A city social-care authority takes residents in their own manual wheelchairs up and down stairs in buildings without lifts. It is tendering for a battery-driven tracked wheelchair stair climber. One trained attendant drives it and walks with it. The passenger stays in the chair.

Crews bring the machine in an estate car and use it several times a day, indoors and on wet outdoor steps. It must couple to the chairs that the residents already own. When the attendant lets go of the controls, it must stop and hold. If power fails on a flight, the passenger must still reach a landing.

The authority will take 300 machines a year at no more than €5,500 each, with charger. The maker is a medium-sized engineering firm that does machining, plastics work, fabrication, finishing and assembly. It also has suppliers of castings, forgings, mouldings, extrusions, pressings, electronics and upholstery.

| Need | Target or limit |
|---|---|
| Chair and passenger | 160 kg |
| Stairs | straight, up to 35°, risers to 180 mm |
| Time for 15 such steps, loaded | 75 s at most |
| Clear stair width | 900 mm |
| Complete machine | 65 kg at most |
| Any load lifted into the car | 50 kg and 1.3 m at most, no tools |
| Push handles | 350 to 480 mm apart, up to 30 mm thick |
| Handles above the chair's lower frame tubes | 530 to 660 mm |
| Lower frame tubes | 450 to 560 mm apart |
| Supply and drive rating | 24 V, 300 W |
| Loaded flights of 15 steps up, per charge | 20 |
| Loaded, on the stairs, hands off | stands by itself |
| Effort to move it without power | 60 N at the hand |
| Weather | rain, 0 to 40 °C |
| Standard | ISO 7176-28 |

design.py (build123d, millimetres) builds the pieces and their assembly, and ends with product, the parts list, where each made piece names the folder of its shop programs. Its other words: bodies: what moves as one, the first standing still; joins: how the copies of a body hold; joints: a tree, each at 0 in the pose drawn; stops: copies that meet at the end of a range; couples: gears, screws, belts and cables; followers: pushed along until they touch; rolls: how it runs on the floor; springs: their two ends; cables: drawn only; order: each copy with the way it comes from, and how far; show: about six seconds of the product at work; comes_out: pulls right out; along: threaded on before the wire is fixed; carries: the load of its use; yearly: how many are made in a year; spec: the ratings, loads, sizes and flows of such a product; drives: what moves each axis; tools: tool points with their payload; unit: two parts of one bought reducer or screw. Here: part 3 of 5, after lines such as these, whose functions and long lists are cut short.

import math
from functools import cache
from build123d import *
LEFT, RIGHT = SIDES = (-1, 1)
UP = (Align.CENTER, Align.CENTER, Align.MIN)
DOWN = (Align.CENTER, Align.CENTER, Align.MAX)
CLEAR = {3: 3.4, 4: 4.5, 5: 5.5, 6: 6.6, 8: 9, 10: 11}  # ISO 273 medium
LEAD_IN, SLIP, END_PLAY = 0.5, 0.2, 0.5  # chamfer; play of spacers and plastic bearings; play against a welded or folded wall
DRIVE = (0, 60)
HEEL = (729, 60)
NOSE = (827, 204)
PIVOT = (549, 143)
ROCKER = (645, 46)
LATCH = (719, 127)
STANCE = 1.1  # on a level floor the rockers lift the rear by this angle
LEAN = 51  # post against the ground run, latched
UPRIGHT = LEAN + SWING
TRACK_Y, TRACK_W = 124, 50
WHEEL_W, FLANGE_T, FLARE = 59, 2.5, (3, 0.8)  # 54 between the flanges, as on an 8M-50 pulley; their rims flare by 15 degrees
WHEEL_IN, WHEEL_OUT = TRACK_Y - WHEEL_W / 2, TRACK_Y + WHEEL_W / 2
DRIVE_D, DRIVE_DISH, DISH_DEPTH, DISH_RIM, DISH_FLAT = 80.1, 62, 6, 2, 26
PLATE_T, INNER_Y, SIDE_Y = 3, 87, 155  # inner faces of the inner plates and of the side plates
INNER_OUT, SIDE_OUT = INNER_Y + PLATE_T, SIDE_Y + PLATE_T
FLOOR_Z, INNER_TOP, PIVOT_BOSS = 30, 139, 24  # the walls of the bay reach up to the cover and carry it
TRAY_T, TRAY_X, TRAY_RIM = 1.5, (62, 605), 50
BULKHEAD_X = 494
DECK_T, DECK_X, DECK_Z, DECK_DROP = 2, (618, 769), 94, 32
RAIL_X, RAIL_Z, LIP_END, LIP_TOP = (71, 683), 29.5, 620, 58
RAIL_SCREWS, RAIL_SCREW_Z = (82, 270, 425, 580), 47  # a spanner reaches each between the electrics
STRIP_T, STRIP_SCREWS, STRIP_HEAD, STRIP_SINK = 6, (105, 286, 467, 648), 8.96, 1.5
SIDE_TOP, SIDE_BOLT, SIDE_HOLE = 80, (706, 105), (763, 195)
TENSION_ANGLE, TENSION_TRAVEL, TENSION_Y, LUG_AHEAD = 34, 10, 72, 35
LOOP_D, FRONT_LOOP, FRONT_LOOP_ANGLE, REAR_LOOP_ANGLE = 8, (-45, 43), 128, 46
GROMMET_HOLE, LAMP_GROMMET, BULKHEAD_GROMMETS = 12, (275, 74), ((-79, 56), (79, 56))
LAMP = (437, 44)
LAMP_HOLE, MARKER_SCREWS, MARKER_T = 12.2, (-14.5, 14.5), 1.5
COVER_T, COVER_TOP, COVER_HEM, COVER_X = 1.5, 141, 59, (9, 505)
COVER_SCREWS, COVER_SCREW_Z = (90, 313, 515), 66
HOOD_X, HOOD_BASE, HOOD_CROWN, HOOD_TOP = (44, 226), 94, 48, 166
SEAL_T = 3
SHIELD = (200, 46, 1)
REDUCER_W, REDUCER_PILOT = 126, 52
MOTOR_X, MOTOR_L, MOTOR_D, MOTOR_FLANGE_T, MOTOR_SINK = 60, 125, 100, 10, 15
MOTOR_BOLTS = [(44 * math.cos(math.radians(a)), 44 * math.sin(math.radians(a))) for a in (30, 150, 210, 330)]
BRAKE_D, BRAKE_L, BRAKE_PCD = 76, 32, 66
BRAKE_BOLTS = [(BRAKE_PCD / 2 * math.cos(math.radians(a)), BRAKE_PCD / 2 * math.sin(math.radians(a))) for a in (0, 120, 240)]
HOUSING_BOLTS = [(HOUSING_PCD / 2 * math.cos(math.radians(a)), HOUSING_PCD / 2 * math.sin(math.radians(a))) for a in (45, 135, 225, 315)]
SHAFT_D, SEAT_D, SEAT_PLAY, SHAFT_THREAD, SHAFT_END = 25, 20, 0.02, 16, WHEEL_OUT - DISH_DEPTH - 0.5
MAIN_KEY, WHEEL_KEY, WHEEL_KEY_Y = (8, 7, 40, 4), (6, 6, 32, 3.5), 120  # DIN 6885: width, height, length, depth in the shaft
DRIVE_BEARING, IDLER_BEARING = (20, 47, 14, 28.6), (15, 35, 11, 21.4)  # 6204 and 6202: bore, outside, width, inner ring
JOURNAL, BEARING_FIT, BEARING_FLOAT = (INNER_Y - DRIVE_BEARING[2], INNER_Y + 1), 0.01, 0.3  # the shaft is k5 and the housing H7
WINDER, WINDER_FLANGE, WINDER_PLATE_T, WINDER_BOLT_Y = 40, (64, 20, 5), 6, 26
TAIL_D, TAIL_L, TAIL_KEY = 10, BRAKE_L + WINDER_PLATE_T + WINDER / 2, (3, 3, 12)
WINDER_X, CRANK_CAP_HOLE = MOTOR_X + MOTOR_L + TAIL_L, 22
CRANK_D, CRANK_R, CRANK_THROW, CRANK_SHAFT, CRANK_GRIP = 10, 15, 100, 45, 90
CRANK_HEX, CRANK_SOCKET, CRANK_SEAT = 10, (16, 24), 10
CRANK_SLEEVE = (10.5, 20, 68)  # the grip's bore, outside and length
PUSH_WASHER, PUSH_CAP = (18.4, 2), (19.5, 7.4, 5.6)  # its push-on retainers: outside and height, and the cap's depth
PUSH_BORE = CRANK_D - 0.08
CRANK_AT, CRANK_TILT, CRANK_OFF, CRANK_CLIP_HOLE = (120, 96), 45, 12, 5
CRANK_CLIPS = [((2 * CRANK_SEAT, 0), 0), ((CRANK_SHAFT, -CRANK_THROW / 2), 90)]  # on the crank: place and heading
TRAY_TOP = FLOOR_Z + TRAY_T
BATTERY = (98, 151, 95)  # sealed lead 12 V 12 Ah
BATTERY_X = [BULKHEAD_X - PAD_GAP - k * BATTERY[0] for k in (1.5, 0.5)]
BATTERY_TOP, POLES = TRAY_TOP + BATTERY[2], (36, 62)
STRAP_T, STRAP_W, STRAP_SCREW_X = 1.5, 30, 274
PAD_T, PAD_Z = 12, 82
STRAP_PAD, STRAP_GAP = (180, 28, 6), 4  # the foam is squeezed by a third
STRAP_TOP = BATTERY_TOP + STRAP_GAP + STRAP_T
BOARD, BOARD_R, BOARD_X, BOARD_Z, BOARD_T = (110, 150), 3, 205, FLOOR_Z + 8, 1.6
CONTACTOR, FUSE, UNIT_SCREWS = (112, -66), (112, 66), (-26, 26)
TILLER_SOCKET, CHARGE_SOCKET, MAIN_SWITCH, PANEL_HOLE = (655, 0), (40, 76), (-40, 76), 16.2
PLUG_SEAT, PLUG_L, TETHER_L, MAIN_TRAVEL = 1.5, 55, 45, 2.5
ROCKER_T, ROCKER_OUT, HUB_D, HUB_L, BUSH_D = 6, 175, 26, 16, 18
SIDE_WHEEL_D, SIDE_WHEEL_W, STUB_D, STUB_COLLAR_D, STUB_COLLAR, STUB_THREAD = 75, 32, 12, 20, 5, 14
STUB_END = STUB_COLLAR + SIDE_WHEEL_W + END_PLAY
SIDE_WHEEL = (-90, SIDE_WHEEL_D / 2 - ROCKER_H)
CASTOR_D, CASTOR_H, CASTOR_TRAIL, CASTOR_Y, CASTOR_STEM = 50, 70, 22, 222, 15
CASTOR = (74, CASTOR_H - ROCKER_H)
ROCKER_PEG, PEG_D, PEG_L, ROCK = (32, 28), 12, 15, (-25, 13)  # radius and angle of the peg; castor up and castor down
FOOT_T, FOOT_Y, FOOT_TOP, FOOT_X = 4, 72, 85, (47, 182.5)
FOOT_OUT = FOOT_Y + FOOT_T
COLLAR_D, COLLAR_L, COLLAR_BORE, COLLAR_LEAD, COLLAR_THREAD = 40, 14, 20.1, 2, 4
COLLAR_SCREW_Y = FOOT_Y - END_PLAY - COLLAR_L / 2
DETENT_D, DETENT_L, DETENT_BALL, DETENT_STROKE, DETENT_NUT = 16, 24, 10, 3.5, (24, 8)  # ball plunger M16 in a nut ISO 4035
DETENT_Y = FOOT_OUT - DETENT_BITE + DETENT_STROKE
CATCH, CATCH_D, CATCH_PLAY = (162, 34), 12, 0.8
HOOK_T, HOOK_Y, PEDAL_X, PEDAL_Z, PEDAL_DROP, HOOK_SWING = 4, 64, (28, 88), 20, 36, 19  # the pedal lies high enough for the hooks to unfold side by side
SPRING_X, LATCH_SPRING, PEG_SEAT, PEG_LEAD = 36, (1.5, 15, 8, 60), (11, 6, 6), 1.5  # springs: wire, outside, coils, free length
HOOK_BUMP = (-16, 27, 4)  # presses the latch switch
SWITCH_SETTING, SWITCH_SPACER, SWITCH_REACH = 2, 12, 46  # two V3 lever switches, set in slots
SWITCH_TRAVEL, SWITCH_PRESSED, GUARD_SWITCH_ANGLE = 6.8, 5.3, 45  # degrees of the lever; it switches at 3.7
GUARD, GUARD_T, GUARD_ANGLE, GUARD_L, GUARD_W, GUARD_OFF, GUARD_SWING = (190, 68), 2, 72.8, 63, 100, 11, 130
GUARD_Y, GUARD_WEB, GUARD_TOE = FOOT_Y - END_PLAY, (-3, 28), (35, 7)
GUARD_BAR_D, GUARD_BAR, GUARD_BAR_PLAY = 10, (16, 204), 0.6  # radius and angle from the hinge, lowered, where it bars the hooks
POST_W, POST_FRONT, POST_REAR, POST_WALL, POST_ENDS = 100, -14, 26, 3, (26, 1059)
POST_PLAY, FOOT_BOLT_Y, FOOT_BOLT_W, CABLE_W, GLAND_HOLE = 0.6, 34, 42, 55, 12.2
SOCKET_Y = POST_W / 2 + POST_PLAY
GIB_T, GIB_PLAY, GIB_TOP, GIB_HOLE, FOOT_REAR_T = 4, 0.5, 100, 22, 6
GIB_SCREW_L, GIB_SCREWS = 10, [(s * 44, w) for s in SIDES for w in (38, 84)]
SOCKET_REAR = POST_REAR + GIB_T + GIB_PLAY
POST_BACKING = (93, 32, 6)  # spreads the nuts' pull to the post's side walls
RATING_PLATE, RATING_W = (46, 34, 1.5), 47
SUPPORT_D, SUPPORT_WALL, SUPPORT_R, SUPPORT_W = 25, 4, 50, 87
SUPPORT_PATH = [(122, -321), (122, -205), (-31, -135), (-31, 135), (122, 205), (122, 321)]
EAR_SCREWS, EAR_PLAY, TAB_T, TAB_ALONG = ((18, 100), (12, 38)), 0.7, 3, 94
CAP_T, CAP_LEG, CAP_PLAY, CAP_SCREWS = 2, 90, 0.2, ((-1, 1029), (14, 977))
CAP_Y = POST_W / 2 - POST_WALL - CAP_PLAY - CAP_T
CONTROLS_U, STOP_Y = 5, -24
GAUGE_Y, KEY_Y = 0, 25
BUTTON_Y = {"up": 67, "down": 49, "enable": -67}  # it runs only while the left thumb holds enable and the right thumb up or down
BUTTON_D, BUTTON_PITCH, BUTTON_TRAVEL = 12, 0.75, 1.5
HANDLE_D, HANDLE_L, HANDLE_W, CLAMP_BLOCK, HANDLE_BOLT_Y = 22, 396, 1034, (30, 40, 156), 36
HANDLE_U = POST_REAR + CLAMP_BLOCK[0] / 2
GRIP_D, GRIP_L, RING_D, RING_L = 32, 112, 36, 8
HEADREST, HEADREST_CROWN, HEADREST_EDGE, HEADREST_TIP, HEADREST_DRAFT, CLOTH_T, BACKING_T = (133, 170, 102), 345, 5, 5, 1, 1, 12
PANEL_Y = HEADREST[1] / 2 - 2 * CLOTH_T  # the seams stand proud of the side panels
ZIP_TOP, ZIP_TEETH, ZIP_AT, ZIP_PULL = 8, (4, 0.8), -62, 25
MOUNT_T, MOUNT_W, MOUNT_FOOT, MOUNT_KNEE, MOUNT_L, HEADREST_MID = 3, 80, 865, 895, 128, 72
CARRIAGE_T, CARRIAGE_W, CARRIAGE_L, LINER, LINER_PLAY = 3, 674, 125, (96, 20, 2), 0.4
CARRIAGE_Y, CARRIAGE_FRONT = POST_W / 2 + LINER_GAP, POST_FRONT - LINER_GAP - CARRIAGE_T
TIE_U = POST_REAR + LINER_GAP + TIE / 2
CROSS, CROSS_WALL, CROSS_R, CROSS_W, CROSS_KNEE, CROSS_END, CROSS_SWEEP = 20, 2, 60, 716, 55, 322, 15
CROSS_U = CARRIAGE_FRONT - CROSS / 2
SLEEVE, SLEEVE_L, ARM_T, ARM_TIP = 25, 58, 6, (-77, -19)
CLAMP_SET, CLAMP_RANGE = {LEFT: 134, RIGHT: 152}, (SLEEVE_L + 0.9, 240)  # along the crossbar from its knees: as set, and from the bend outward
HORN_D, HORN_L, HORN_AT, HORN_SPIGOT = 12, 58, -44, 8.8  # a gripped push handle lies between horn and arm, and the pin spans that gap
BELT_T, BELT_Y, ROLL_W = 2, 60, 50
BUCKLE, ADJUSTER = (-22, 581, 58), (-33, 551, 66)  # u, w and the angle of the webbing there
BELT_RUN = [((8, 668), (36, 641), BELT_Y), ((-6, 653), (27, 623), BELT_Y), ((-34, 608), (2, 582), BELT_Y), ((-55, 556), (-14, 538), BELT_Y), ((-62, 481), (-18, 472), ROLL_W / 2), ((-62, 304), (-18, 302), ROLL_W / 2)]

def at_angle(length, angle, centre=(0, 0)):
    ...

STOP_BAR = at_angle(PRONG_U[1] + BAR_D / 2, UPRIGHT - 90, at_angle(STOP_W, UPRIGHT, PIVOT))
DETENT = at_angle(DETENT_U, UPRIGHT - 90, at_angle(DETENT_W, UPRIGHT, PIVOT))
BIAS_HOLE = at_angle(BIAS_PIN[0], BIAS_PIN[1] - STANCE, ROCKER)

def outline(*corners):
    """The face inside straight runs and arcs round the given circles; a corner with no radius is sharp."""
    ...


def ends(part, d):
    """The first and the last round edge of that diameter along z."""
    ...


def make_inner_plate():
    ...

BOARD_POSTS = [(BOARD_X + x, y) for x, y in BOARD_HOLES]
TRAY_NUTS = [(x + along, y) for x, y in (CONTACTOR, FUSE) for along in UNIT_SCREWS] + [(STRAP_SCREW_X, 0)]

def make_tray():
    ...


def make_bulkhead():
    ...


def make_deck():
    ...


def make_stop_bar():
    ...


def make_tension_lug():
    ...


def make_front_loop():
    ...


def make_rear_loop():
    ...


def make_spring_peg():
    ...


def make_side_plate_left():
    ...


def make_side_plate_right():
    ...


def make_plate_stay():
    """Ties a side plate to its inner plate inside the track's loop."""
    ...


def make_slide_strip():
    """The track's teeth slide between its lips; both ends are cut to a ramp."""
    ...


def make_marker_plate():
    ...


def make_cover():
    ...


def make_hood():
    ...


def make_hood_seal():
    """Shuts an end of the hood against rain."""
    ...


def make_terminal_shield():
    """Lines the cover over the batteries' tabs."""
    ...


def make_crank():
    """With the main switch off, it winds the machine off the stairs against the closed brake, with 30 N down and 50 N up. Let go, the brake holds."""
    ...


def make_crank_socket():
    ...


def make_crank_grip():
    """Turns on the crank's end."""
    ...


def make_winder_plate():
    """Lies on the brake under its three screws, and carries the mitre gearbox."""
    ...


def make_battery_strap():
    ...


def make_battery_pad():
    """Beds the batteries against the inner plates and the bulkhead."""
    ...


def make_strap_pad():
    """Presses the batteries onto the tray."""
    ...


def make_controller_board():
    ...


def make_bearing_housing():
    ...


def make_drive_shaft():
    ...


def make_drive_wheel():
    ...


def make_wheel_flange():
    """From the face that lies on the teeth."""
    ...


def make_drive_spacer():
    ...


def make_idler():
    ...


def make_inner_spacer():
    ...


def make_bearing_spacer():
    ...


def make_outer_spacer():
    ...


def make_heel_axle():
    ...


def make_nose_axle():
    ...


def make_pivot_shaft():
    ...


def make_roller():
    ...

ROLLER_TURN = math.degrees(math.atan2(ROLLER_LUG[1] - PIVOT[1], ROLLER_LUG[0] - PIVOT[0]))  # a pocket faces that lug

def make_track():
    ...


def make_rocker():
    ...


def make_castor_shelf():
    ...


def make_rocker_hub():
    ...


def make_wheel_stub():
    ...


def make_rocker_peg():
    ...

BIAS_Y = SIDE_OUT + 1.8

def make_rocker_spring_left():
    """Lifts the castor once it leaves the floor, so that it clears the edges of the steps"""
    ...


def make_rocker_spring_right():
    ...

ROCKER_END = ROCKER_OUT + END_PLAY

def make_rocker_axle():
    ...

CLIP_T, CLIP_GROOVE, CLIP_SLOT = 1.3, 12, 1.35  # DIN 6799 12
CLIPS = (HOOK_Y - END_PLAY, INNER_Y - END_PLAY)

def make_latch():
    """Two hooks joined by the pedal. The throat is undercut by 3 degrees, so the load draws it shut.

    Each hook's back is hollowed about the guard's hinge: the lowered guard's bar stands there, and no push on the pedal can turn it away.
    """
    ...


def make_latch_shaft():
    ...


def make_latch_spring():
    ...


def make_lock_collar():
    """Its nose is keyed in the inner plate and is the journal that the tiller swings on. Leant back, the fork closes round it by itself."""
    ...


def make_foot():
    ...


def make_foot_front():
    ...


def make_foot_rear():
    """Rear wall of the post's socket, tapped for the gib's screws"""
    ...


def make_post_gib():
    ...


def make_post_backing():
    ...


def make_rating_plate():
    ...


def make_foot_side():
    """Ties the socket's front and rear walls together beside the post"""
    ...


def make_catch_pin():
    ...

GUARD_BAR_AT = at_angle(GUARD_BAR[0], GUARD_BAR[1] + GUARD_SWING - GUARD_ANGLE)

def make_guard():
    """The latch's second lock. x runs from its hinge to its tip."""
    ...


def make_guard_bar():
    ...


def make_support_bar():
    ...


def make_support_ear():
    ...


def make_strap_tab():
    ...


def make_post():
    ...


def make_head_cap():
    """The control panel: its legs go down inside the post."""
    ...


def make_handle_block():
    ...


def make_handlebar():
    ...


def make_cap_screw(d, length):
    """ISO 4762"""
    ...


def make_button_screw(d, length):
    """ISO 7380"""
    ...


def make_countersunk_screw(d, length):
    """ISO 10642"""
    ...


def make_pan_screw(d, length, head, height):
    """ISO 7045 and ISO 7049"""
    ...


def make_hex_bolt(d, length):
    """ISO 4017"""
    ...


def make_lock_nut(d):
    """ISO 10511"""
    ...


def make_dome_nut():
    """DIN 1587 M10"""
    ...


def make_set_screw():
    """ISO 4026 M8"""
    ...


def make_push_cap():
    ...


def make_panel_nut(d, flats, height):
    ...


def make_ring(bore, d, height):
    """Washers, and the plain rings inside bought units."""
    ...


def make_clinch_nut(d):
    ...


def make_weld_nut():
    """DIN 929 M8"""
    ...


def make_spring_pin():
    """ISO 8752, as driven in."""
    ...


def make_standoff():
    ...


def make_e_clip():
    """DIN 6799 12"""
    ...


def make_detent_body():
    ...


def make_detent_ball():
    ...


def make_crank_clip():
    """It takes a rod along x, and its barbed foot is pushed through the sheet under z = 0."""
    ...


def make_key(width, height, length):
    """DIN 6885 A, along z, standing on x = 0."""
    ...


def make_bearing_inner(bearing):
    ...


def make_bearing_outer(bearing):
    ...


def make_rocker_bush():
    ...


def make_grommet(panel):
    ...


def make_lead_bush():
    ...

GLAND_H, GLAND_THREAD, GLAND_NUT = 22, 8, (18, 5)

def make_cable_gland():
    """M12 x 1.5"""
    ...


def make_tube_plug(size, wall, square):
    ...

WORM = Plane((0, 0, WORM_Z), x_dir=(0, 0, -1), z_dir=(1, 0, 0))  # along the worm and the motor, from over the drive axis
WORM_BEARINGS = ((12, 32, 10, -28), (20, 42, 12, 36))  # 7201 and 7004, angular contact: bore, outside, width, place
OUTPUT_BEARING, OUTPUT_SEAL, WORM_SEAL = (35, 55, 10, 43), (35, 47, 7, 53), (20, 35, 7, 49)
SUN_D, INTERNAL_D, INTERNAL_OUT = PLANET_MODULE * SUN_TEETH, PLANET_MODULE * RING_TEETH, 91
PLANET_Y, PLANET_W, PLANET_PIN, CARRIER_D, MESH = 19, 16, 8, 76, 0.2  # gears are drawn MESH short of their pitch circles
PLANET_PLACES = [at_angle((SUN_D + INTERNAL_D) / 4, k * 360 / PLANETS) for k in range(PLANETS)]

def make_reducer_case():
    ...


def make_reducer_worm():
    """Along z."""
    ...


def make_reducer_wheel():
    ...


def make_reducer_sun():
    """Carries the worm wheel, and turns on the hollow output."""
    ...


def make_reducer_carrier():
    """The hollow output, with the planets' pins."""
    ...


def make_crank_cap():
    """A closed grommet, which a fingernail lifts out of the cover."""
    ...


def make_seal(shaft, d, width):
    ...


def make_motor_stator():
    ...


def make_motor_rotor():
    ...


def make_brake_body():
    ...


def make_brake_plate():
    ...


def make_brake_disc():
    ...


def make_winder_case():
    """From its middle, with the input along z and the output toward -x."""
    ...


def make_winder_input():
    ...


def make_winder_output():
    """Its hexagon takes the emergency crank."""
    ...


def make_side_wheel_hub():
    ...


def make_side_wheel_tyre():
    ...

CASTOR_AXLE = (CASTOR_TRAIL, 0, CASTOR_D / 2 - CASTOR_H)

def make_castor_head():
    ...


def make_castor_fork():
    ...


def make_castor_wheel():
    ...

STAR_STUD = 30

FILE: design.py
@cache
def make_grip():
    """Its bore is stretched over the tube."""
    with BuildPart() as grip:
        Cylinder(GRIP_D / 2, GRIP_L, align=UP)
        Cylinder(RING_D / 2, 5, align=UP)
        Hole((HANDLE_D - 0.5) / 2)
        fillet(ends(grip, RING_D), 1.5)
    return grip.part


@cache
def make_grip_ring():
    with BuildPart() as ring:
        add(make_ring(HANDLE_D - 0.1, RING_D, RING_L + 2))
        fillet(ends(ring, RING_D), 2)
    return ring.part


@cache
def make_grip_plug():
    with BuildPart() as plug:
        Cylinder(HANDLE_D / 2 - 0.05, 2, align=UP)
        Cylinder(HANDLE_D / 2 - 1.95, 12, align=DOWN)
    return plug.part


@cache
def make_zip():
    """Runs round the headrest's back edge; its pull hangs plumb."""
    outside, (wide, high), middle = (HEADREST[0], 2 * (PANEL_Y + CLOTH_T)), ZIP_TEETH, (CLOTH_T + ZIP_TOP) / 2
    with BuildPart() as fastener:
        for proud, height in ((0, ZIP_TOP - CLOTH_T), (high, wide)):
            with BuildSketch(Plane.XY.offset(middle)):
                RectangleRounded(*[side + 2 * proud for side in outside], CLOTH_T + proud)
                Rectangle(*[side - 2 * CLOTH_T for side in outside], mode=Mode.SUBTRACT)
            extrude(amount=height / 2, both=True)
        with BuildSketch(Plane.XZ.offset(outside[1] / 2 + high) * Pos(ZIP_AT, middle) * Rot(0, 0, -STANCE - LEAN - HEADREST_TIP)):
            add(outline((0, 0, 3.5), (0, -ZIP_PULL, 4.5)))
            with Locations((0, -ZIP_PULL)):
                Circle(2.2, mode=Mode.SUBTRACT)
        extrude(amount=2)
    return fastener.part


ANCHOR_T = BELT_Y - CARRIAGE_Y - CARRIAGE_T


@cache
def make_belt_anchor():
    (front, rear, _), bolt = BELT_RUN[0], (TIE_U, CARRIAGE_W)
    with BuildPart() as anchor:
        with BuildSketch(Plane.XZ):
            add(outline((*bolt, 13), (front[0] + 4, front[1] - 1, 5), (rear[0] - 2, rear[1] + 6, 5)))
            with Locations(bolt):
                Circle(CLEAR[8] / 2, mode=Mode.SUBTRACT)
        extrude(amount=ANCHOR_T / 2, both=True)
    return anchor.part


@cache
def make_belt_strap(s):
    run = [((14, 670), (38, 647), BELT_Y), *BELT_RUN[1:]]
    with BuildPart() as strap:
        loft([Face(Wire.make_polygon([(u, s * (y + t), w) for (u, w), t in ((front, 0), (rear, 0), (rear, BELT_T), (front, BELT_T))])) for front, rear, y in run], ruled=True)
    return strap.part


@cache
def make_belt_roll():
    """The spare length, folded up."""
    with BuildPart() as roll:
        with BuildSketch(Plane.XZ):
            add(outline((-62, 304, 9), (-25, 304, 9), (-25, 445, 9), (-52, 445, 9), (-79, 420, 11)))
            for u in (-34, -52):
                with Locations((u, 370)):
                    SlotOverall(110, 1.5, rotation=90, mode=Mode.SUBTRACT)
        extrude(amount=ROLL_W / 2, both=True)
    return roll.part


@cache
def make_belt_fitting(along, across, thick):
    with BuildPart() as block:
        with BuildSketch():
            RectangleRounded(along, across, min(along / 3, 6))
        extrude(amount=thick)
        fillet(block.faces().sort_by(Axis.Z)[-1].edges(), min(along / 4, thick / 3))
    return block.part


# ---------------------------------------------------------------- electric parts


@cache
def make_battery():
    with BuildPart() as battery:
        Box(*BATTERY, align=UP)
        fillet(battery.edges().filter_by(Axis.Z) + battery.edges().group_by(Axis.Z)[-1], 2)
        with Locations(*[(s * POLES[0], POLES[1], BATTERY[2]) for s in SIDES]):
            Box(6.3, 10, 5, align=UP)
    return battery.part


UNIT_POLES, CONTACTOR_H, FUSE_H = 10, 42, 20


def footed_box(height):
    """A relay or fuse holder with two feet and two studs."""
    with BuildPart() as unit:
        with BuildSketch():
            SlotOverall(64, 14)
            with Locations(*[(x, 0) for x in UNIT_SCREWS]):
                Circle(CLEAR[4] / 2, mode=Mode.SUBTRACT)
        extrude(amount=3)
        with BuildSketch():
            RectangleRounded(38, 28, 3)
        extrude(amount=height)
        with Locations(*[(s * UNIT_POLES, 0, height) for s in SIDES]):
            Cylinder(5 / 2, 9, align=UP)
    return unit.part


@cache
def make_contactor():
    with BuildPart() as unit:
        add(footed_box(CONTACTOR_H))
        with Locations(*[(19, s * 5, 30) for s in SIDES]):  # coil tabs
            Box(12, 0.8, 6.3)
    return unit.part


@cache
def make_fuse_holder():
    return footed_box(FUSE_H)


@cache
def make_charge_socket():
    """GX16"""
    with BuildPart() as shell:
        Cylinder(16 / 2, 7.5, align=DOWN)
        Cylinder(19 / 2, 2.5, align=DOWN)
        Cylinder(16 / 2, 11.5, align=UP)
        with Locations((0, 0, 1)):
            Cylinder(13.2 / 2, 11, align=UP, mode=Mode.SUBTRACT)
            with Locations((0, 6.6)):
                Box(2.2, 1.2, 11, align=UP, mode=Mode.SUBTRACT)
        Cylinder(8.6 / 2, 12, align=DOWN)  # solder cups
    return shell.part


@cache
def make_tiller_socket():
    """M12 A to IEC 61076-2-101, sealed, with its contacts sunk in the insert."""
    with BuildPart() as shell:
        Cylinder(16 / 2, 9, align=DOWN)
        Cylinder(20 / 2, 3, align=DOWN)
        Cylinder(16 / 2, 10, align=UP)
        chamfer(ends(shell, 16)[1], 0.4)
        with Locations((0, 0, 1)):
            Cylinder(12 / 2, 9, align=UP, mode=Mode.SUBTRACT)
        Cylinder(8.4 / 2, 9.5, align=UP)
        with Locations((0, 8.4 / 2, 1)):
            Box(0.9, 0.7, 9, align=UP, mode=Mode.SUBTRACT)
        Cylinder(7 / 2, 13, align=DOWN)  # solder cups
    return shell.part


@cache
def make_tiller_plug():
    """M12 A to IEC 61076-2-101"""
    with BuildPart() as plug:
        for d, start, end in ((12, 0, 8.5), (20, 8.5, 14), (19, 14, PLUG_L - 10), (17.4, PLUG_L - 10, PLUG_L)):
            with Locations((0, 0, start)):
                Cylinder(d / 2, end - start, align=UP)
        chamfer([ends(plug, 12)[0], *ends(plug, 20), ends(plug, 17.4)[1]], 0.4)
        Cylinder(8.7 / 2, 9, align=UP, mode=Mode.SUBTRACT)
        with Locations((0, 8.7 / 2)):
            Box(0.7, 0.5, 9, align=UP)
    return plug.part


@cache
def make_socket_cap():
    """From the eye of its tether. It shuts the tiller's socket while the tiller is off, and lies open beside it."""
    with BuildPart() as cap:
        with BuildSketch():
            Circle(20 / 2)
            Rectangle(5, TETHER_L, align=(Align.CENTER, Align.MIN))
            Circle(15.2 / 2, mode=Mode.SUBTRACT)
        extrude(amount=1.2)
        with Locations((0, TETHER_L, -PANEL_NUT_T)):
            Cylinder(16 / 2, PANEL_NUT_T + 1.2, align=UP)
            add(make_ring(8.7, 12.5, PANEL_NUT_T + 8))
    return cap.part


@cache
def make_main_switch_body():
    with BuildPart() as body:
        Cylinder(18 / 2, 2, align=UP)
        chamfer(ends(body, 18)[1], 0.8)
        Cylinder(16 / 2, 15, align=DOWN)
        Cylinder(14 / 2, 26, align=DOWN)
        with Locations(*[(0, s * 4, -26) for s in SIDES]):
            Box(2.8, 0.5, 7, align=DOWN)
        with Locations((0, 0, -4)):
            Cylinder(12.2 / 2, 6, align=UP, mode=Mode.SUBTRACT)
    return body.part


@cache
def make_main_switch_button():
    with BuildPart() as button:
        with Locations((0, 0, -1.4)):
            Cylinder(12 / 2, 3.7, align=UP)
        fillet(ends(button, 12)[1], 0.25)
    return button.part


@cache
def make_lamp_bezel():
    with BuildPart() as bezel:
        Cylinder(14 / 2, 2, align=UP)
        chamfer(ends(bezel, 14)[1], 0.7)
        Cylinder(12 / 2, 24, align=DOWN)
        with Locations((0, 0, 2)):
            Cylinder(10 / 2, 4, align=DOWN, mode=Mode.SUBTRACT)
    return bezel.part


@cache
def make_lamp_lens():
    with BuildPart() as lens:
        with Locations((0, 0, -2)):
            Cylinder(10 / 2, 6.5, align=UP)
        fillet(ends(lens, 10)[1], 2.4)
    return lens.part


@cache
def make_stop_body():
    with BuildPart() as body:
        Cylinder(20 / 2, 5, align=UP)
        Cylinder(16 / 2, 9.5, align=DOWN)
        Cylinder(15 / 2, 28, align=DOWN)
        with Locations(*[(across * 3, s * 4.4, -28) for s in SIDES for across in SIDES]):
            Box(2.8, 0.5, 6, align=DOWN)
        with Locations((0, 0, 5)):
            Cylinder(13.4 / 2, 10, mode=Mode.SUBTRACT)
    return body.part


@cache
def make_stop_head():
    with BuildPart() as head:
        with Locations((0, 0, 9)):
            Cone(30 / 2, 27 / 2, 18, align=UP)
        fillet(head.edges().filter_by(GeomType.CIRCLE), 2)
        with Locations((0, 0, 4)):
            Cylinder(13.1 / 2, 6, align=UP)
    return head.part


@cache
def make_switch_body():
    """The barrel of a 16 mm key switch."""
    with BuildPart() as body:
        Cylinder(18 / 2, 2, align=UP)
        chamfer(ends(body, 18)[1], 0.8)
        Cylinder(16 / 2, 15, align=DOWN)
        Cylinder(14 / 2, 22, align=DOWN)
        with Locations(*[(0, y, -22) for y in (-4, 0, 4)]):
            Box(2.8, 0.5, 5, align=DOWN)
        with Locations((0, 0, -3)):
            Cylinder(12.2 / 2, 6, align=UP, mode=Mode.SUBTRACT)
    return body.part


@cache
def make_button_body():
    with BuildPart() as body:
        Cylinder(14 / 2, 1.5, align=UP)
        chamfer(ends(body, 14)[1], 0.8)
        Cylinder(BUTTON_D / 2, 12, align=DOWN)
        Cylinder(10 / 2, 18, align=DOWN)
        with Locations(*[(s * 2.5, 0, -18) for s in SIDES]):
            Box(0.5, 2.2, 5, align=DOWN)
        with Locations((0, 0, -2.6)):
            Cylinder(9.2 / 2, 5, align=UP, mode=Mode.SUBTRACT)
    return body.part


@cache
def make_button():
    with BuildPart() as button:
        with Locations((0, 0, -1)):
            Cylinder(9 / 2, 4.5, align=UP)
        fillet(ends(button, 9)[1], 0.25)
    return button.part


@cache
def make_switch_key():
    with BuildPart() as key:
        Cylinder(12 / 2, 6)
        with BuildSketch(Plane.XZ):
            add(outline((-3, 3), (3, 3), (0, 13, 8)))
            with Locations((0, 16)):
                Circle(2.5, mode=Mode.SUBTRACT)
        extrude(amount=1, both=True)
    return key.part


MICROSWITCH_L = 27.8  # body length
MICROSWITCH_H = 15.9  # body height
MICROSWITCH_T = 10.3  # body thickness
MICROSWITCH_HOLE = 3.1  # mounting holes
MICROSWITCH_HX = 22.2  # holes' distance along the body
MICROSWITCH_HY = 10.3  # holes' distance across the body
MICROSWITCH_PLUNGER = 6.3  # plunger's place along the body, from its middle
MICROSWITCH_FREE = 10.75  # plunger's top above the body's middle, free
MICROSWITCH_TAB = 4.8  # width of the push-on terminals
MICROSWITCH_TAB_T = 0.5  # terminals' thickness
MICROSWITCH_TAB_L = 8  # terminals' length
LEVER_HINGE, LEVER_L, LEVER_TILT, LEVER_FACE = (-11.5, 8.2), 50, 6.89, 0.9  # its slope when free, and its outer face from the hinge
SWITCH_HOLES = [(s * MICROSWITCH_HX / 2, -s * MICROSWITCH_HY / 2) for s in SIDES]

def switch_seat(striker, r, heading, s):
    """Where a switch stands on the foot's cheek on side s, so that its lever points along the heading and is pressed by that round."""
    slope = LEVER_TILT - SWITCH_PRESSED
    x, y = at_angle(LEVER_FACE + r, slope + 90, at_angle(SWITCH_REACH, slope, LEVER_HINGE))
    return Pos(striker[0], s * FOOT_Y, striker[1]) * Rot(0, -heading, 0) * Rot(90 * s, 0, 0) * Pos(-x, -y, 0)


SWITCH_SEATS = [switch_seat([LATCH[k] + HOOK_BUMP[k] - PIVOT[k] for k in (0, 1)], HOOK_BUMP[2], -90, RIGHT),
                switch_seat(at_angle(*GUARD_BAR, GUARD), GUARD_BAR_D / 2, GUARD_SWITCH_ANGLE, LEFT)]


@cache
def make_microswitch_body():
    mid = MICROSWITCH_T / 2
    with BuildPart() as body:
        with Locations((0, 0, mid)):
            Box(MICROSWITCH_L, MICROSWITCH_H, MICROSWITCH_T)
        fillet(body.edges().filter_by(Axis.Z), 1)
        with Locations(*[(*LEVER_HINGE, z) for z in (1.2, MICROSWITCH_T - 1.2)]):
            Box(3, 2, 2.4)  # ears that hold the lever's pin
        with Locations((*LEVER_HINGE, mid)):
            Cylinder(0.8, MICROSWITCH_T - 2, mode=Mode.SUBTRACT)
        with Locations(*[(x, y, mid) for x, y in SWITCH_HOLES]):
            Cylinder(MICROSWITCH_HOLE / 2, MICROSWITCH_T, mode=Mode.SUBTRACT)
        with Locations((0, 0, MICROSWITCH_T)):
            Box(14, 8, 0.5, mode=Mode.SUBTRACT)  # the sunk field for the ratings
        with Locations(Location((MICROSWITCH_PLUNGER, MICROSWITCH_H / 2, mid), (90, 0, 0))):
            Cylinder(2, 12, mode=Mode.SUBTRACT)
        with Locations((-9, -MICROSWITCH_H / 2 - MICROSWITCH_TAB_L / 2 + 0.5, mid)):
            Box(MICROSWITCH_TAB_T, MICROSWITCH_TAB_L + 1, MICROSWITCH_TAB)  # common
        with Locations(*[(MICROSWITCH_L / 2 + MICROSWITCH_TAB_L / 2 - 0.5, y, mid) for y in (4.5, -1.5)]):
            Box(MICROSWITCH_TAB_L + 1, MICROSWITCH_TAB_T, MICROSWITCH_TAB)  # normally closed, normally open
        with Locations(Location((-9, -MICROSWITCH_H / 2 - MICROSWITCH_TAB_L + 3, mid), (0, 90, 0))):
            Cylinder(0.8, 3, mode=Mode.SUBTRACT)
        with Locations(Location((MICROSWITCH_L / 2 + MICROSWITCH_TAB_L - 3, 1.5, mid), (90, 0, 0))):
            Cylinder(0.8, 9, mode=Mode.SUBTRACT)
    return body.part


@cache
def make_microswitch_lever():
    """Free, from its hinge."""
    with BuildPart() as lever:
        Cylinder(0.7, MICROSWITCH_T - 2.2)
        with Locations(Rot(0, 0, LEVER_TILT) * Pos(0, LEVER_FACE)):
            Box(LEVER_L, 0.5, 4.4, align=(Align.MIN, Align.MAX, Align.CENTER))
        with Locations(Plane.XZ.offset(LEVER_HINGE[1] - MICROSWITCH_FREE - 0.1) * Pos(MICROSWITCH_PLUNGER - LEVER_HINGE[0], 0)):
            Cylinder(1.5, 4, align=UP)  # the plunger, which goes down with the lever
    return lever.part


# ---------------------------------------------------------------- where everything stands

FLIP, ACROSS = Rot(180, 0, 0), Rot(90, 0, 0)


def at(place, y=0):
    """A place in the side view."""
    return Pos(place[0], y, place[1])


def facing(s):
    """Turns z toward side s."""
    return Rot(-90 * s, 0, 0)


def out(place, y, s):
    """A place in the side view, y from the middle on side s, with z pointing outward."""
    return at(place, s * y) * facing(s)


def raised(angle):
    """Lifts x by that angle, in the side view."""
    return Rot(0, -angle, 0)


def along(z):
    return Pos(0, 0, z)


BASE = at(DRIVE) * raised(STANCE) * at(DRIVE).inverse()
GEAR = BASE * at(DRIVE)
OUTPUT = GEAR * raised(90)  # the keys stand upward
WORM_AXIS = GEAR * WORM.location
MOTOR = WORM_AXIS * along(MOTOR_X)
BRAKE = MOTOR * along(MOTOR_L)
MITRE = BRAKE * along(TAIL_L)
HEXAGON = MITRE * raised(90)
CRANK = BASE * at(CRANK_AT, SIDE_OUT + COVER_T + CRANK_OFF) * ACROSS * Rot(0, 0, CRANK_TILT)
CRANK_END = CRANK * Pos(CRANK_SHAFT + CRANK_R + PUSH_WASHER[1], -CRANK_THROW, 0) * raised(-90)
DETENTS = [BASE * out(DETENT, DETENT_Y, s) * FLIP for s in SIDES]
TENSION = BASE * at(NOSE) * raised(TENSION_ANGLE - 90)
IDLERS = [BASE * out(place, WHEEL_IN, s) for place in (HEEL, NOSE) for s in SIDES]
IDLER_SEATS = [idler * along(z) for idler in IDLERS for z in (0, WHEEL_W - IDLER_BEARING[2])]
MARKER = BASE * out(LAMP, SIDE_OUT, LEFT)
SOCKETS = [BASE * Pos(*TILLER_SOCKET, DECK_Z - DECK_T), BASE * Pos(DECK_X[1] - DECK_T, *CHARGE_SOCKET) * raised(-90)]
MAIN = BASE * Pos(DECK_X[1], *MAIN_SWITCH) * raised(-90)
ROCKERS = Pos((BASE * at(ROCKER)).position)
BIAS = {s: ROCKERS * Pos(0, s * BIAS_Y, 0) * ACROSS for s in SIDES}
CASTORS = [ROCKERS * at(CASTOR, s * CASTOR_Y) for s in SIDES]
HOOKS = BASE * at(LATCH)
FOOT = BASE * at(PIVOT)
LOCK = FOOT * raised(UPRIGHT)
FLAP = FOOT * at(GUARD) * raised(GUARD_ANGLE)
LATCH_SWITCH, GUARD_SWITCH = FOOT * SWITCH_SEATS[0], FOOT * SWITCH_SEATS[1] * along(SWITCH_SPACER)
LEVERS = [place * Pos(*LEVER_HINGE, MICROSWITCH_T / 2) for place in (LATCH_SWITCH, GUARD_SWITCH)]
TILLER = FOOT * raised(LEAN - 90)
REARWARD, FORWARD = raised(-90), raised(90)
SUPPORT_SWEEP = math.degrees(math.atan2(SUPPORT_PATH[4][1] - SUPPORT_PATH[3][1], SUPPORT_PATH[4][0] - SUPPORT_PATH[3][0]))
STOP, GAUGE, KEY = [TILLER * Pos(CONTROLS_U, y, POST_ENDS[1]) for y in (STOP_Y, GAUGE_Y, KEY_Y)]
BUTTONS = [TILLER * Pos(HANDLE_U, y, HANDLE_W + CLAMP_BLOCK[1] / 2) for y in BUTTON_Y.values()]
GLAND = TILLER * at((POST_REAR, CABLE_W)) * REARWARD
HANDLE = (HANDLE_U, HANDLE_W)
MOUNT = TILLER * at((POST_FRONT - MOUNT_T, MOUNT_KNEE))
PAD = MOUNT * raised(HEADREST_TIP) * along(HEADREST_MID) * FORWARD
CARRIAGE = TILLER * along(CARRIAGE_W)
INDEX = CARRIAGE * Pos(POST_REAR, 0, 0) * REARWARD
SLEEVES = {s: TILLER * at((CROSS_U, CROSS_W), s * CROSS_KNEE) * Rot(0, 0, s * CROSS_SWEEP) * Pos(0, s * CLAMP_SET[s], 0) for s in SIDES}
CLAMPS = {s: SLEEVES[s] * Rot(0, 0, -s * CROSS_SWEEP) for s in SIDES}
STARS = [SLEEVES[s] * Pos(0, s * HORN_AT, -CROSS / 2 - STAR_STUD) * FLIP for s in SIDES]
PINS = [CLAMPS[s] * out(ARM_TIP, 0, s) for s in SIDES]
BUCKLE_AT, ADJUSTER_AT = [TILLER * out(fitting, BELT_Y + BELT_T, LEFT) * Rot(0, 0, fitting[2]) for fitting in (BUCKLE, ADJUSTER)]
WASHER_T, WIDE_WASHER_T, WAVE_T, PANEL_NUT_T, BUCKLE_T = 1.6, 2, 0.5, 3, 6

if __name__ == "__main__":
    assembly = Compound(children=[
        # welded frame
        BASE * make_tray(),  # Tray-1
        *[BASE * Pos(0, s * (INNER_Y + PLATE_T / 2), 0) * make_inner_plate() for s in SIDES],  # Inner plate
        BASE * Pos(BULKHEAD_X, 0, 0) * make_bulkhead(),  # Bulkhead-1
        BASE * make_deck(),  # Deck-1
        BASE * at(STOP_BAR) * ACROSS * make_stop_bar(),  # Stop bar-1
        *[TENSION * Pos(0, s * INNER_Y, -LUG_AHEAD - ROCKER_T) * Rot(0, 0, 90 + 90 * s) * make_tension_lug() for s in SIDES],  # Tension lug
        BASE * at(FRONT_LOOP) * raised(FRONT_LOOP_ANGLE) * make_front_loop(),  # Front loop-1
        BASE * at(NOSE) * raised(REAR_LOOP_ANGLE) * make_rear_loop(),  # Rear loop-1
        *[place * make_spring_peg() for place in (BASE * at((LATCH[0] + SPRING_X, DECK_Z)), HOOKS * at((SPRING_X, PEDAL_Z - HOOK_T)) * FLIP)],  # Spring peg
        *[BASE * Pos(x, y, FLOOR_Z) * FLIP * make_clinch_nut(4) for x, y in TRAY_NUTS],  # Tray nut
        *[BASE * Pos(x, y, FLOOR_Z) * make_standoff() for x, y in BOARD_POSTS],  # Standoff
        *[BASE * out(DETENT, INNER_Y, s) * FLIP * make_panel_nut(DETENT_D, *DETENT_NUT) for s in SIDES],  # Detent nut
        *[place * make_detent_body() for place in DETENTS],  # Detent body
        *[place * make_detent_ball() for place in DETENTS],  # Detent ball
        # side plates and cover
        BASE * make_side_plate_left(),  # Side plate left-1
        BASE * make_side_plate_right(),  # Side plate right-1
        *[BASE * Pos(0, s * TRACK_Y, RAIL_Z - STRIP_T) * make_slide_strip() for s in SIDES],  # Slide strip
        *[BASE * Pos(x, s * TRACK_Y, RAIL_Z - STRIP_T + STRIP_SINK) * FLIP * make_countersunk_screw(4, 12) for s in SIDES for x in STRIP_SCREWS],  # Strip screw
        *[BASE * Pos(x, s * TRACK_Y, RAIL_Z + PLATE_T) * make_clinch_nut(4) for s in SIDES for x in STRIP_SCREWS],  # Strip nut
        *[BASE * out((x, RAIL_SCREW_Z), INNER_Y, s) * FLIP * make_hex_bolt(6, 12) for s in SIDES for x in RAIL_SCREWS],  # Rail screw
        *[BASE * out((x, RAIL_SCREW_Z), INNER_OUT + PLATE_T, s) * make_clinch_nut(6) for s in SIDES for x in RAIL_SCREWS],  # Rail nut
        *[BASE * out(SIDE_BOLT, (INNER_OUT + SIDE_Y) / 2, s) * make_plate_stay() for s in SIDES],  # Plate stay
        *[BASE * out(SIDE_BOLT, INNER_Y, s) * FLIP * make_button_screw(6, 16) for s in SIDES],  # Stay screw
        *[BASE * out(SIDE_BOLT, SIDE_OUT, s) * make_hex_bolt(6, 16) for s in SIDES],  # Stay bolt
        MARKER * make_marker_plate(),  # Marker plate-1
        *[MARKER * Pos(x, 0, MARKER_T) * make_pan_screw(4, 8, 8, 3.1) for x in MARKER_SCREWS],  # Marker screw
        *[MARKER * Pos(x, 0, -PLATE_T) * FLIP * make_clinch_nut(4) for x in MARKER_SCREWS],  # Marker nut
        BASE * make_cover(),  # Cover-1
        BASE * at((HOOD_X[0], COVER_TOP)) * make_hood(),  # Hood-1
        *[BASE * Plane.YZ.offset(x).location * Pos(0, COVER_TOP) * make_hood_seal() for x in (HOOD_X[0], HOOD_X[1] - SEAL_T)],  # Hood seal
        BASE * Pos(sum(BATTERY_X) / 2, POLES[1], COVER_TOP - COVER_T - SHIELD[2]) * make_terminal_shield(),  # Terminal shield-1
        *[BASE * out((x, COVER_SCREW_Z), SIDE_OUT + COVER_T, s) * make_button_screw(5, 8) for s in SIDES for x in COVER_SCREWS],  # Cover screw
        *[BASE * out((x, COVER_SCREW_Z), SIDE_Y, s) * FLIP * make_clinch_nut(5) for s in SIDES for x in COVER_SCREWS],  # Cover nut
        # drive
        GEAR * make_reducer_case(),  # Reducer case-1
        WORM_AXIS * make_reducer_worm(),  # Reducer worm-1
        GEAR * ACROSS * make_reducer_wheel(),  # Reducer wheel-1
        GEAR * facing(RIGHT) * make_reducer_sun(),  # Reducer sun-1
        *[OUTPUT * facing(RIGHT) * Pos(x, y, PLANET_Y) * make_ring(PLANET_PIN, (INTERNAL_D - SUN_D) / 2 - MESH, PLANET_W) for x, y in PLANET_PLACES],  # Reducer planet
        GEAR * facing(RIGHT) * along(PLANET_Y) * make_ring(INTERNAL_D + MESH, INTERNAL_OUT, PLANET_W),  # Reducer ring-1
        OUTPUT * facing(RIGHT) * make_reducer_carrier(),  # Reducer carrier-1
        *[GEAR * facing(s) * along(OUTPUT_BEARING[3]) * make_ring(*OUTPUT_BEARING[:3]) for s in SIDES],  # Reducer output bearing
        *[GEAR * facing(s) * along(OUTPUT_SEAL[3]) * make_seal(*OUTPUT_SEAL[:3]) for s in SIDES],  # Reducer output seal
        WORM_AXIS * along(WORM_BEARINGS[0][3]) * make_ring(*WORM_BEARINGS[0][:3]),  # Reducer front bearing-1
        WORM_AXIS * along(WORM_BEARINGS[1][3]) * make_ring(*WORM_BEARINGS[1][:3]),  # Reducer input bearing-1
        WORM_AXIS * along(WORM_SEAL[3]) * make_seal(*WORM_SEAL[:3]),  # Reducer input seal-1
        MOTOR * make_motor_stator(),  # Motor stator-1
        MOTOR * make_motor_rotor(),  # Motor rotor-1
        *[MOTOR * Pos(b, a, MOTOR_L - MOTOR_SINK) * make_cap_screw(5, 120) for a, b in MOTOR_BOLTS],  # Motor screw
        BRAKE * make_brake_body(),  # Brake body-1
        BRAKE * make_brake_plate(),  # Brake plate-1
        BRAKE * make_brake_disc(),  # Brake disc-1
        *[BRAKE * Pos(x, y, BRAKE_L + WINDER_PLATE_T) * make_cap_screw(4, 45) for x, y in BRAKE_BOLTS],  # Brake screw
        *[GEAR * facing(s) * along(REDUCER_W / 2) * make_bearing_housing() for s in SIDES],  # Bearing housing
        *[GEAR * facing(s) * along(JOURNAL[0]) * make_bearing_inner(DRIVE_BEARING) for s in SIDES],  # Drive bearing inner
        *[GEAR * facing(s) * along(JOURNAL[0]) * make_bearing_outer(DRIVE_BEARING) for s in SIDES],  # Drive bearing outer
        *[GEAR * facing(s) * Pos(x, y, INNER_OUT) * make_button_screw(6, 40) for s in SIDES for x, y in HOUSING_BOLTS],  # Housing screw
        OUTPUT * ACROSS * make_drive_shaft(),  # Drive shaft-1
        OUTPUT * ACROSS * Pos(SHAFT_D / 2 - MAIN_KEY[3], 0, 0) * make_key(*MAIN_KEY[:3]),  # Main key-1
        *[OUTPUT * facing(s) * Pos(SEAT_D / 2 - WHEEL_KEY[3], 0, WHEEL_KEY_Y) * make_key(*WHEEL_KEY[:3]) for s in SIDES],  # Wheel key
        *[GEAR * facing(s) * along(INNER_Y) * make_drive_spacer() for s in SIDES],  # Drive spacer
        *[OUTPUT * facing(s) * along(WHEEL_IN) * make_drive_wheel() for s in SIDES],  # Drive wheel
        *[GEAR * Pos(0, s * TRACK_Y, 0) * facing(end) * along(WHEEL_W / 2 - FLANGE_T) * make_wheel_flange() for s in SIDES for end in SIDES],  # Wheel flange
        *[GEAR * facing(s) * along(WHEEL_OUT - DISH_DEPTH) * make_ring(8.4, 24, WIDE_WASHER_T) for s in SIDES],  # Wheel washer
        *[GEAR * facing(s) * along(WHEEL_OUT - DISH_DEPTH + WIDE_WASHER_T) * make_button_screw(8, 16) for s in SIDES],  # Wheel screw
        # emergency winder and crank
        BRAKE * along(BRAKE_L) * make_winder_plate(),  # Winder plate-1
        MITRE * make_winder_case(),  # Winder case-1
        MITRE * make_winder_input(),  # Winder input-1
        HEXAGON * make_winder_output(),  # Winder output-1
        *[MITRE * Pos(0, s * WINDER_BOLT_Y, WINDER_FLANGE[2] - WINDER / 2) * make_cap_screw(5, 10) for s in SIDES],  # Winder screw
        BASE * at((WINDER_X, COVER_TOP)) * make_crank_cap(),  # Crank cap-1
        CRANK * make_crank(),  # Crank-1
        CRANK * Pos(CRANK_SEAT, 0, 0) * FORWARD * make_crank_socket(),  # Crank socket-1
        CRANK_END * along(-PUSH_WASHER[1]) * make_ring(PUSH_BORE, *PUSH_WASHER),  # Crank washer-1
        CRANK_END * make_crank_grip(),  # Crank grip-1
        CRANK_END * along(CRANK_SLEEVE[2] + END_PLAY) * make_push_cap(),  # Crank grip cap-1
        *[CRANK * Pos(*place, CRANK_OFF) * Rot(0, 0, heading) * FLIP * make_crank_clip() for place, heading in CRANK_CLIPS],  # Crank clip
        # idlers, rollers and tracks
        BASE * at(HEEL) * ACROSS * make_heel_axle(),  # Heel axle-1
        BASE * at(NOSE) * raised(TENSION_ANGLE) * ACROSS * make_nose_axle(),  # Nose axle-1
        LOCK * ACROSS * make_pivot_shaft(),  # Pivot shaft-1
        *[TENSION * Pos(0, s * TENSION_Y, 50 - LUG_AHEAD) * make_hex_bolt(6, 50) for s in SIDES],  # Tension screw
        *[place * make_idler() for place in IDLERS],  # Idler
        *[place * make_bearing_inner(IDLER_BEARING) for place in IDLER_SEATS],  # Idler bearing inner
        *[place * make_bearing_outer(IDLER_BEARING) for place in IDLER_SEATS],  # Idler bearing outer
        *[place * along(INNER_OUT - WHEEL_IN) * make_inner_spacer() for place in IDLERS],  # Inner spacer
        *[place * along(IDLER_BEARING[2]) * make_bearing_spacer() for place in IDLERS],  # Bearing spacer
        *[place * along(WHEEL_W) * make_outer_spacer() for place in IDLERS],  # Outer spacer
        *[FOOT * raised(ROLLER_TURN) * facing(s) * along(WHEEL_IN) * make_roller() for s in SIDES],  # Roller
        *[BASE * Pos(0, s * TRACK_Y, 0) * make_track() for s in SIDES],  # Track
        *[BASE * out(NOSE, SIDE_OUT, s) * make_ring(8.4, 16, WASHER_T) for s in SIDES],  # Nose washer
        *[BASE * out(place, y, s) * make_button_screw(8, 20) for place, y in ((HEEL, SIDE_OUT), (PIVOT, SIDE_OUT), (NOSE, SIDE_OUT + WASHER_T)) for s in SIDES],  # Axle screw
        # rockers
        ROCKERS * ACROSS * make_rocker_axle(),  # Rocker axle-1
        *[ROCKERS * Pos(0, s * (ROCKER_OUT - ROCKER_T / 2), 0) * make_rocker() for s in SIDES],  # Rocker
        *[ROCKERS * facing(s) * along(ROCKER_OUT - HUB_L) * make_rocker_hub() for s in SIDES],  # Rocker hub
        *[ROCKERS * facing(s) * along(ROCKER_OUT - HUB_L) * make_rocker_bush() for s in SIDES],  # Rocker bush
        *[ROCKERS * out(at_angle(*ROCKER_PEG), ROCKER_OUT - ROCKER_T - PEG_L, s) * make_rocker_peg() for s in SIDES],  # Rocker peg
        BIAS[LEFT] * make_rocker_spring_left(),  # Rocker spring left-1
        BIAS[RIGHT] * make_rocker_spring_right(),  # Rocker spring right-1
        *[BASE * out(BIAS_HOLE, SIDE_Y, s) * FLIP * Rot(0, 0, -90) * make_spring_pin() for s in SIDES],  # Spring pin
        *[ROCKERS * out(SIDE_WHEEL, ROCKER_OUT, s) * make_wheel_stub() for s in SIDES],  # Wheel stub
        *[ROCKERS * Pos(0, s * ROCKER_OUT, CASTOR[1] + ROCKER_T / 2) * Rot(90 - 90 * s, 0, 0) * make_castor_shelf() for s in SIDES],  # Castor shelf
        *[ROCKERS * facing(s) * along(ROCKER_END) * make_ring(8.4, 24, WIDE_WASHER_T) for s in SIDES],  # Rocker washer
        *[ROCKERS * facing(s) * along(ROCKER_END + WIDE_WASHER_T) * make_button_screw(8, 16) for s in SIDES],  # Rocker screw
        *[ROCKERS * out(SIDE_WHEEL, ROCKER_OUT + STUB_COLLAR, s) * make_side_wheel_hub() for s in SIDES],  # Side wheel hub
        *[ROCKERS * out(SIDE_WHEEL, ROCKER_OUT + STUB_COLLAR, s) * make_side_wheel_tyre() for s in SIDES],  # Side wheel tyre
        *[ROCKERS * out(SIDE_WHEEL, ROCKER_OUT + STUB_END, s) * make_ring(6.4, 18, WASHER_T) for s in SIDES],  # Stub washer
        *[ROCKERS * out(SIDE_WHEEL, ROCKER_OUT + STUB_END + WASHER_T, s) * make_button_screw(6, 12) for s in SIDES],  # Stub screw
        *[place * make_castor_head() for place in CASTORS],  # Castor head
        *[place * make_castor_fork() for place in CASTORS],  # Castor fork
        *[place * Pos(*CASTOR_AXLE) * ACROSS * make_castor_wheel() for place in CASTORS],  # Castor wheel
        *[place * along(ROCKER_T) * make_dome_nut() for place in CASTORS],  # Castor nut
        # latch and coupling
        HOOKS * make_latch(),  # Latch-1
        HOOKS * ACROSS * make_latch_shaft(),  # Latch shaft-1
        *[HOOKS * facing(s) * along(y - CLIP_T) * Rot(0, 0, 180) * make_e_clip() for s in SIDES for y in CLIPS],  # Latch clip
        BASE * at((LATCH[0] + SPRING_X, DECK_Z)) * make_latch_spring(),  # Latch spring-1
        *[LOCK * facing(s) * along(FOOT_Y - END_PLAY) * make_lock_collar() for s in SIDES],  # Lock collar
        *[LOCK * Pos(COLLAR_D / 2, s * COLLAR_SCREW_Y, 0) * REARWARD * make_cap_screw(COLLAR_THREAD, 20) for s in SIDES],  # Collar screw
        # electrics of the track unit
        *[BASE * at((x, TRAY_TOP)) * make_battery() for x in BATTERY_X],  # Battery
        *[BASE * place * along(-PAD_T) * make_battery_pad() for place in (*[out((sum(BATTERY_X) / 2, PAD_Z), INNER_Y, s) for s in SIDES], at((BULKHEAD_X, PAD_Z)) * REARWARD * Rot(0, 0, 90))],  # Battery pad
        BASE * make_battery_strap(),  # Battery strap-1
        BASE * at((sum(BATTERY_X) / 2, STRAP_TOP - STRAP_T - STRAP_PAD[2])) * make_strap_pad(),  # Strap pad-1
        BASE * at((BOARD_X, BOARD_Z)) * make_controller_board(),  # Controller board-1
        *[BASE * Pos(x, y, BOARD_Z + BOARD_T) * make_pan_screw(3, 6, 5.6, 2.4) for x, y in BOARD_POSTS],  # Board screw
        BASE * Pos(*CONTACTOR, TRAY_TOP) * make_contactor(),  # Contactor-1
        BASE * Pos(*FUSE, TRAY_TOP) * make_fuse_holder(),  # Fuse holder-1
        *[BASE * Pos(x, y, TRAY_TOP + t) * make_pan_screw(4, 8, 8, 3.1) for (x, y), t in zip(TRAY_NUTS, (3, 3, 3, 3, STRAP_T))],  # Tray screw
        SOCKETS[0] * make_tiller_socket(),  # Tiller socket-1
        SOCKETS[0] * along(DECK_T) * make_panel_nut(16, 19, PANEL_NUT_T),  # Tiller socket nut-1
        SOCKETS[0] * along(DECK_T + PANEL_NUT_T) * make_socket_cap(),  # Socket cap-1
        SOCKETS[0] * along(PLUG_SEAT) * make_tiller_plug(),  # Tiller plug-1
        SOCKETS[1] * make_charge_socket(),  # Charge socket-1
        SOCKETS[1] * along(DECK_T) * make_panel_nut(16, 19, PANEL_NUT_T),  # Socket nut-1
        MAIN * make_main_switch_body(),  # Main switch body-1
        MAIN * make_main_switch_button(),  # Main switch button-1
        MAIN * along(-DECK_T) * FLIP * make_panel_nut(16, 19, PANEL_NUT_T),  # Main switch nut-1
        *[BASE * Pos(BULKHEAD_X + TRAY_T, *place) * REARWARD * make_grommet(TRAY_T) for place in BULKHEAD_GROMMETS],  # Bulkhead grommet
        BASE * out(LAMP_GROMMET, INNER_OUT, LEFT) * make_grommet(PLATE_T),  # Lamp grommet-1
        MARKER * along(MARKER_T) * make_lamp_bezel(),  # Side lamp bezel-1
        MARKER * along(MARKER_T) * make_lamp_lens(),  # Side lamp lens-1
        MARKER * along(-PLATE_T) * FLIP * make_panel_nut(12, 14, PANEL_NUT_T),  # Side lamp nut-1
        # tiller foot
        FOOT * make_foot(),  # Foot-1
        TILLER * Pos(POST_FRONT - FOOT_T, 0, 0) * make_foot_front(),  # Foot front-1
        TILLER * Pos(SOCKET_REAR, 0, 0) * make_foot_rear(),  # Foot rear-1
        TILLER * at((POST_FRONT - FOOT_T - RATING_PLATE[2], RATING_W)) * make_rating_plate(),  # Rating plate-1
        *[TILLER * Pos(0, s * (SOCKET_Y + FOOT_T / 2), 0) * make_foot_side() for s in SIDES],  # Foot side
        FOOT * at(CATCH) * ACROSS * make_catch_pin(),  # Catch pin-1
        LATCH_SWITCH * make_microswitch_body(),  # Latch switch-1
        LEVERS[0] * Rot(0, 0, -SWITCH_PRESSED) * make_microswitch_lever(),  # Latch switch lever-1
        *[LATCH_SWITCH * Pos(x, y, -FOOT_T) * FLIP * make_pan_screw(3, 20, 5.6, 2.4) for x, y in SWITCH_HOLES],  # Switch screw
        *[place * Pos(x, y, MICROSWITCH_T) * make_lock_nut(3) for place in (LATCH_SWITCH, GUARD_SWITCH) for x, y in SWITCH_HOLES],  # Switch nut
        GUARD_SWITCH * make_microswitch_body(),  # Guard switch-1
        LEVERS[1] * make_microswitch_lever(),  # Guard switch lever-1

        *[GUARD_SWITCH * Pos(x, y, -SWITCH_SPACER) * make_ring(3.2, 6, SWITCH_SPACER) for x, y in SWITCH_HOLES],  # Guard switch spacer
        *[GUARD_SWITCH * Pos(x, y, -SWITCH_SPACER - FOOT_T) * FLIP * make_pan_screw(3, 35, 5.6, 2.4) for x, y in SWITCH_HOLES],  # Guard switch screw
        FLAP * make_guard(),  # Guard-1
        FLAP * at(GUARD_BAR_AT) * ACROSS * make_guard_bar(),  # Guard bar-1
        *[FOOT * out(GUARD, GUARD_Y, s) * make_ring(6.4, 12, WAVE_T) for s in SIDES],  # Guard washer
        *[FOOT * out(GUARD, FOOT_OUT, s) * make_button_screw(6, 16) for s in SIDES],  # Guard screw
        *[FOOT * out(GUARD, GUARD_Y - GUARD_T, s) * FLIP * make_lock_nut(6) for s in SIDES],  # Guard nut
        TILLER * along(SUPPORT_W) * make_support_bar(),  # Support bar-1
        *[TILLER * Pos(0, s * (FOOT_OUT + FOOT_T / 2), 0) * make_support_ear() for s in SIDES],  # Support ear
        *[TILLER * at((SUPPORT_PATH[3][0], SUPPORT_W), s * SUPPORT_PATH[3][1]) * Rot(0, 0, s * SUPPORT_SWEEP) * at((TAB_ALONG, SUPPORT_D / 2 + 2)) * ACROSS * make_strap_tab() for s in SIDES],  # Strap tab
        *[TILLER * out((SUPPORT_PATH[-1][0], SUPPORT_W), SUPPORT_PATH[-1][1], s) * make_tube_plug(SUPPORT_D, SUPPORT_WALL, False) for s in SIDES],  # Support plug
        *[TILLER * out(place, FOOT_OUT + FOOT_T, s) * make_button_screw(8, 16) for s in SIDES for place in EAR_SCREWS],  # Ear screw
        *[TILLER * out(place, FOOT_Y, s) * FLIP * Rot(0, 0, 30) * make_weld_nut() for s in SIDES for place in EAR_SCREWS],  # Ear nut
        # post, controls and headrest
        TILLER * make_post(),  # Post-1
        *[TILLER * Pos(POST_FRONT - FOOT_T, s * FOOT_BOLT_Y, FOOT_BOLT_W) * FORWARD * make_ring(8.4, 16, WASHER_T) for s in SIDES],  # Post washer
        *[TILLER * Pos(POST_FRONT - FOOT_T - WASHER_T, s * FOOT_BOLT_Y, FOOT_BOLT_W) * FORWARD * make_hex_bolt(8, 30) for s in SIDES],  # Post bolt
        TILLER * at((POST_FRONT + POST_WALL, FOOT_BOLT_W)) * make_post_backing(),  # Post backing-1
        *[TILLER * Pos(POST_FRONT + POST_WALL + POST_BACKING[2], s * FOOT_BOLT_Y, FOOT_BOLT_W) * REARWARD * make_lock_nut(8) for s in SIDES],  # Post nut
        TILLER * Pos(POST_REAR, 0, 0) * make_post_gib(),  # Post gib-1
        *[TILLER * Pos(POST_REAR + GIB_T + GIB_SCREW_L, y, w) * REARWARD * make_set_screw() for y, w in GIB_SCREWS],  # Gib screw
        GLAND * make_cable_gland(),  # Cable gland-1
        GLAND * along(-POST_WALL) * FLIP * make_panel_nut(12, *GLAND_NUT),  # Gland nut-1
        TILLER * make_head_cap(),  # Head cap-1
        *[TILLER * out(place, POST_W / 2, s) * make_button_screw(5, 8) for s in SIDES for place in CAP_SCREWS],  # Cap screw
        *[TILLER * out(place, CAP_Y, s) * FLIP * make_clinch_nut(5) for s in SIDES for place in CAP_SCREWS],  # Cap nut
        STOP * make_stop_body(),  # Stop button body-1
        STOP * make_stop_head(),  # Stop button head-1
        STOP * along(-CAP_T) * FLIP * make_panel_nut(16, 19, PANEL_NUT_T),  # Stop button nut-1
        GAUGE * make_lamp_bezel(),  # Charge lamp bezel-1
        GAUGE * make_lamp_lens(),  # Charge lamp lens-1
        GAUGE * along(-CAP_T) * FLIP * make_panel_nut(12, 14, PANEL_NUT_T),  # Charge lamp nut-1
        KEY * make_switch_body(),  # Key switch body-1
        KEY * make_switch_key(),  # Key switch key-1
        KEY * along(-CAP_T) * FLIP * make_panel_nut(16, 19, PANEL_NUT_T),  # Key switch nut-1
        *[place * make_button_body() for place in BUTTONS],  # Travel button body
        *[place * make_button() for place in BUTTONS],  # Travel button
        TILLER * at(HANDLE) * ACROSS * make_handle_block(),  # Handle block-1
        TILLER * at(HANDLE) * ACROSS * make_handlebar(),  # Handlebar-1
        TILLER * Pos(POST_REAR - POST_WALL, 0, HANDLE_W) * FORWARD * make_lead_bush(),  # Lead bush-1
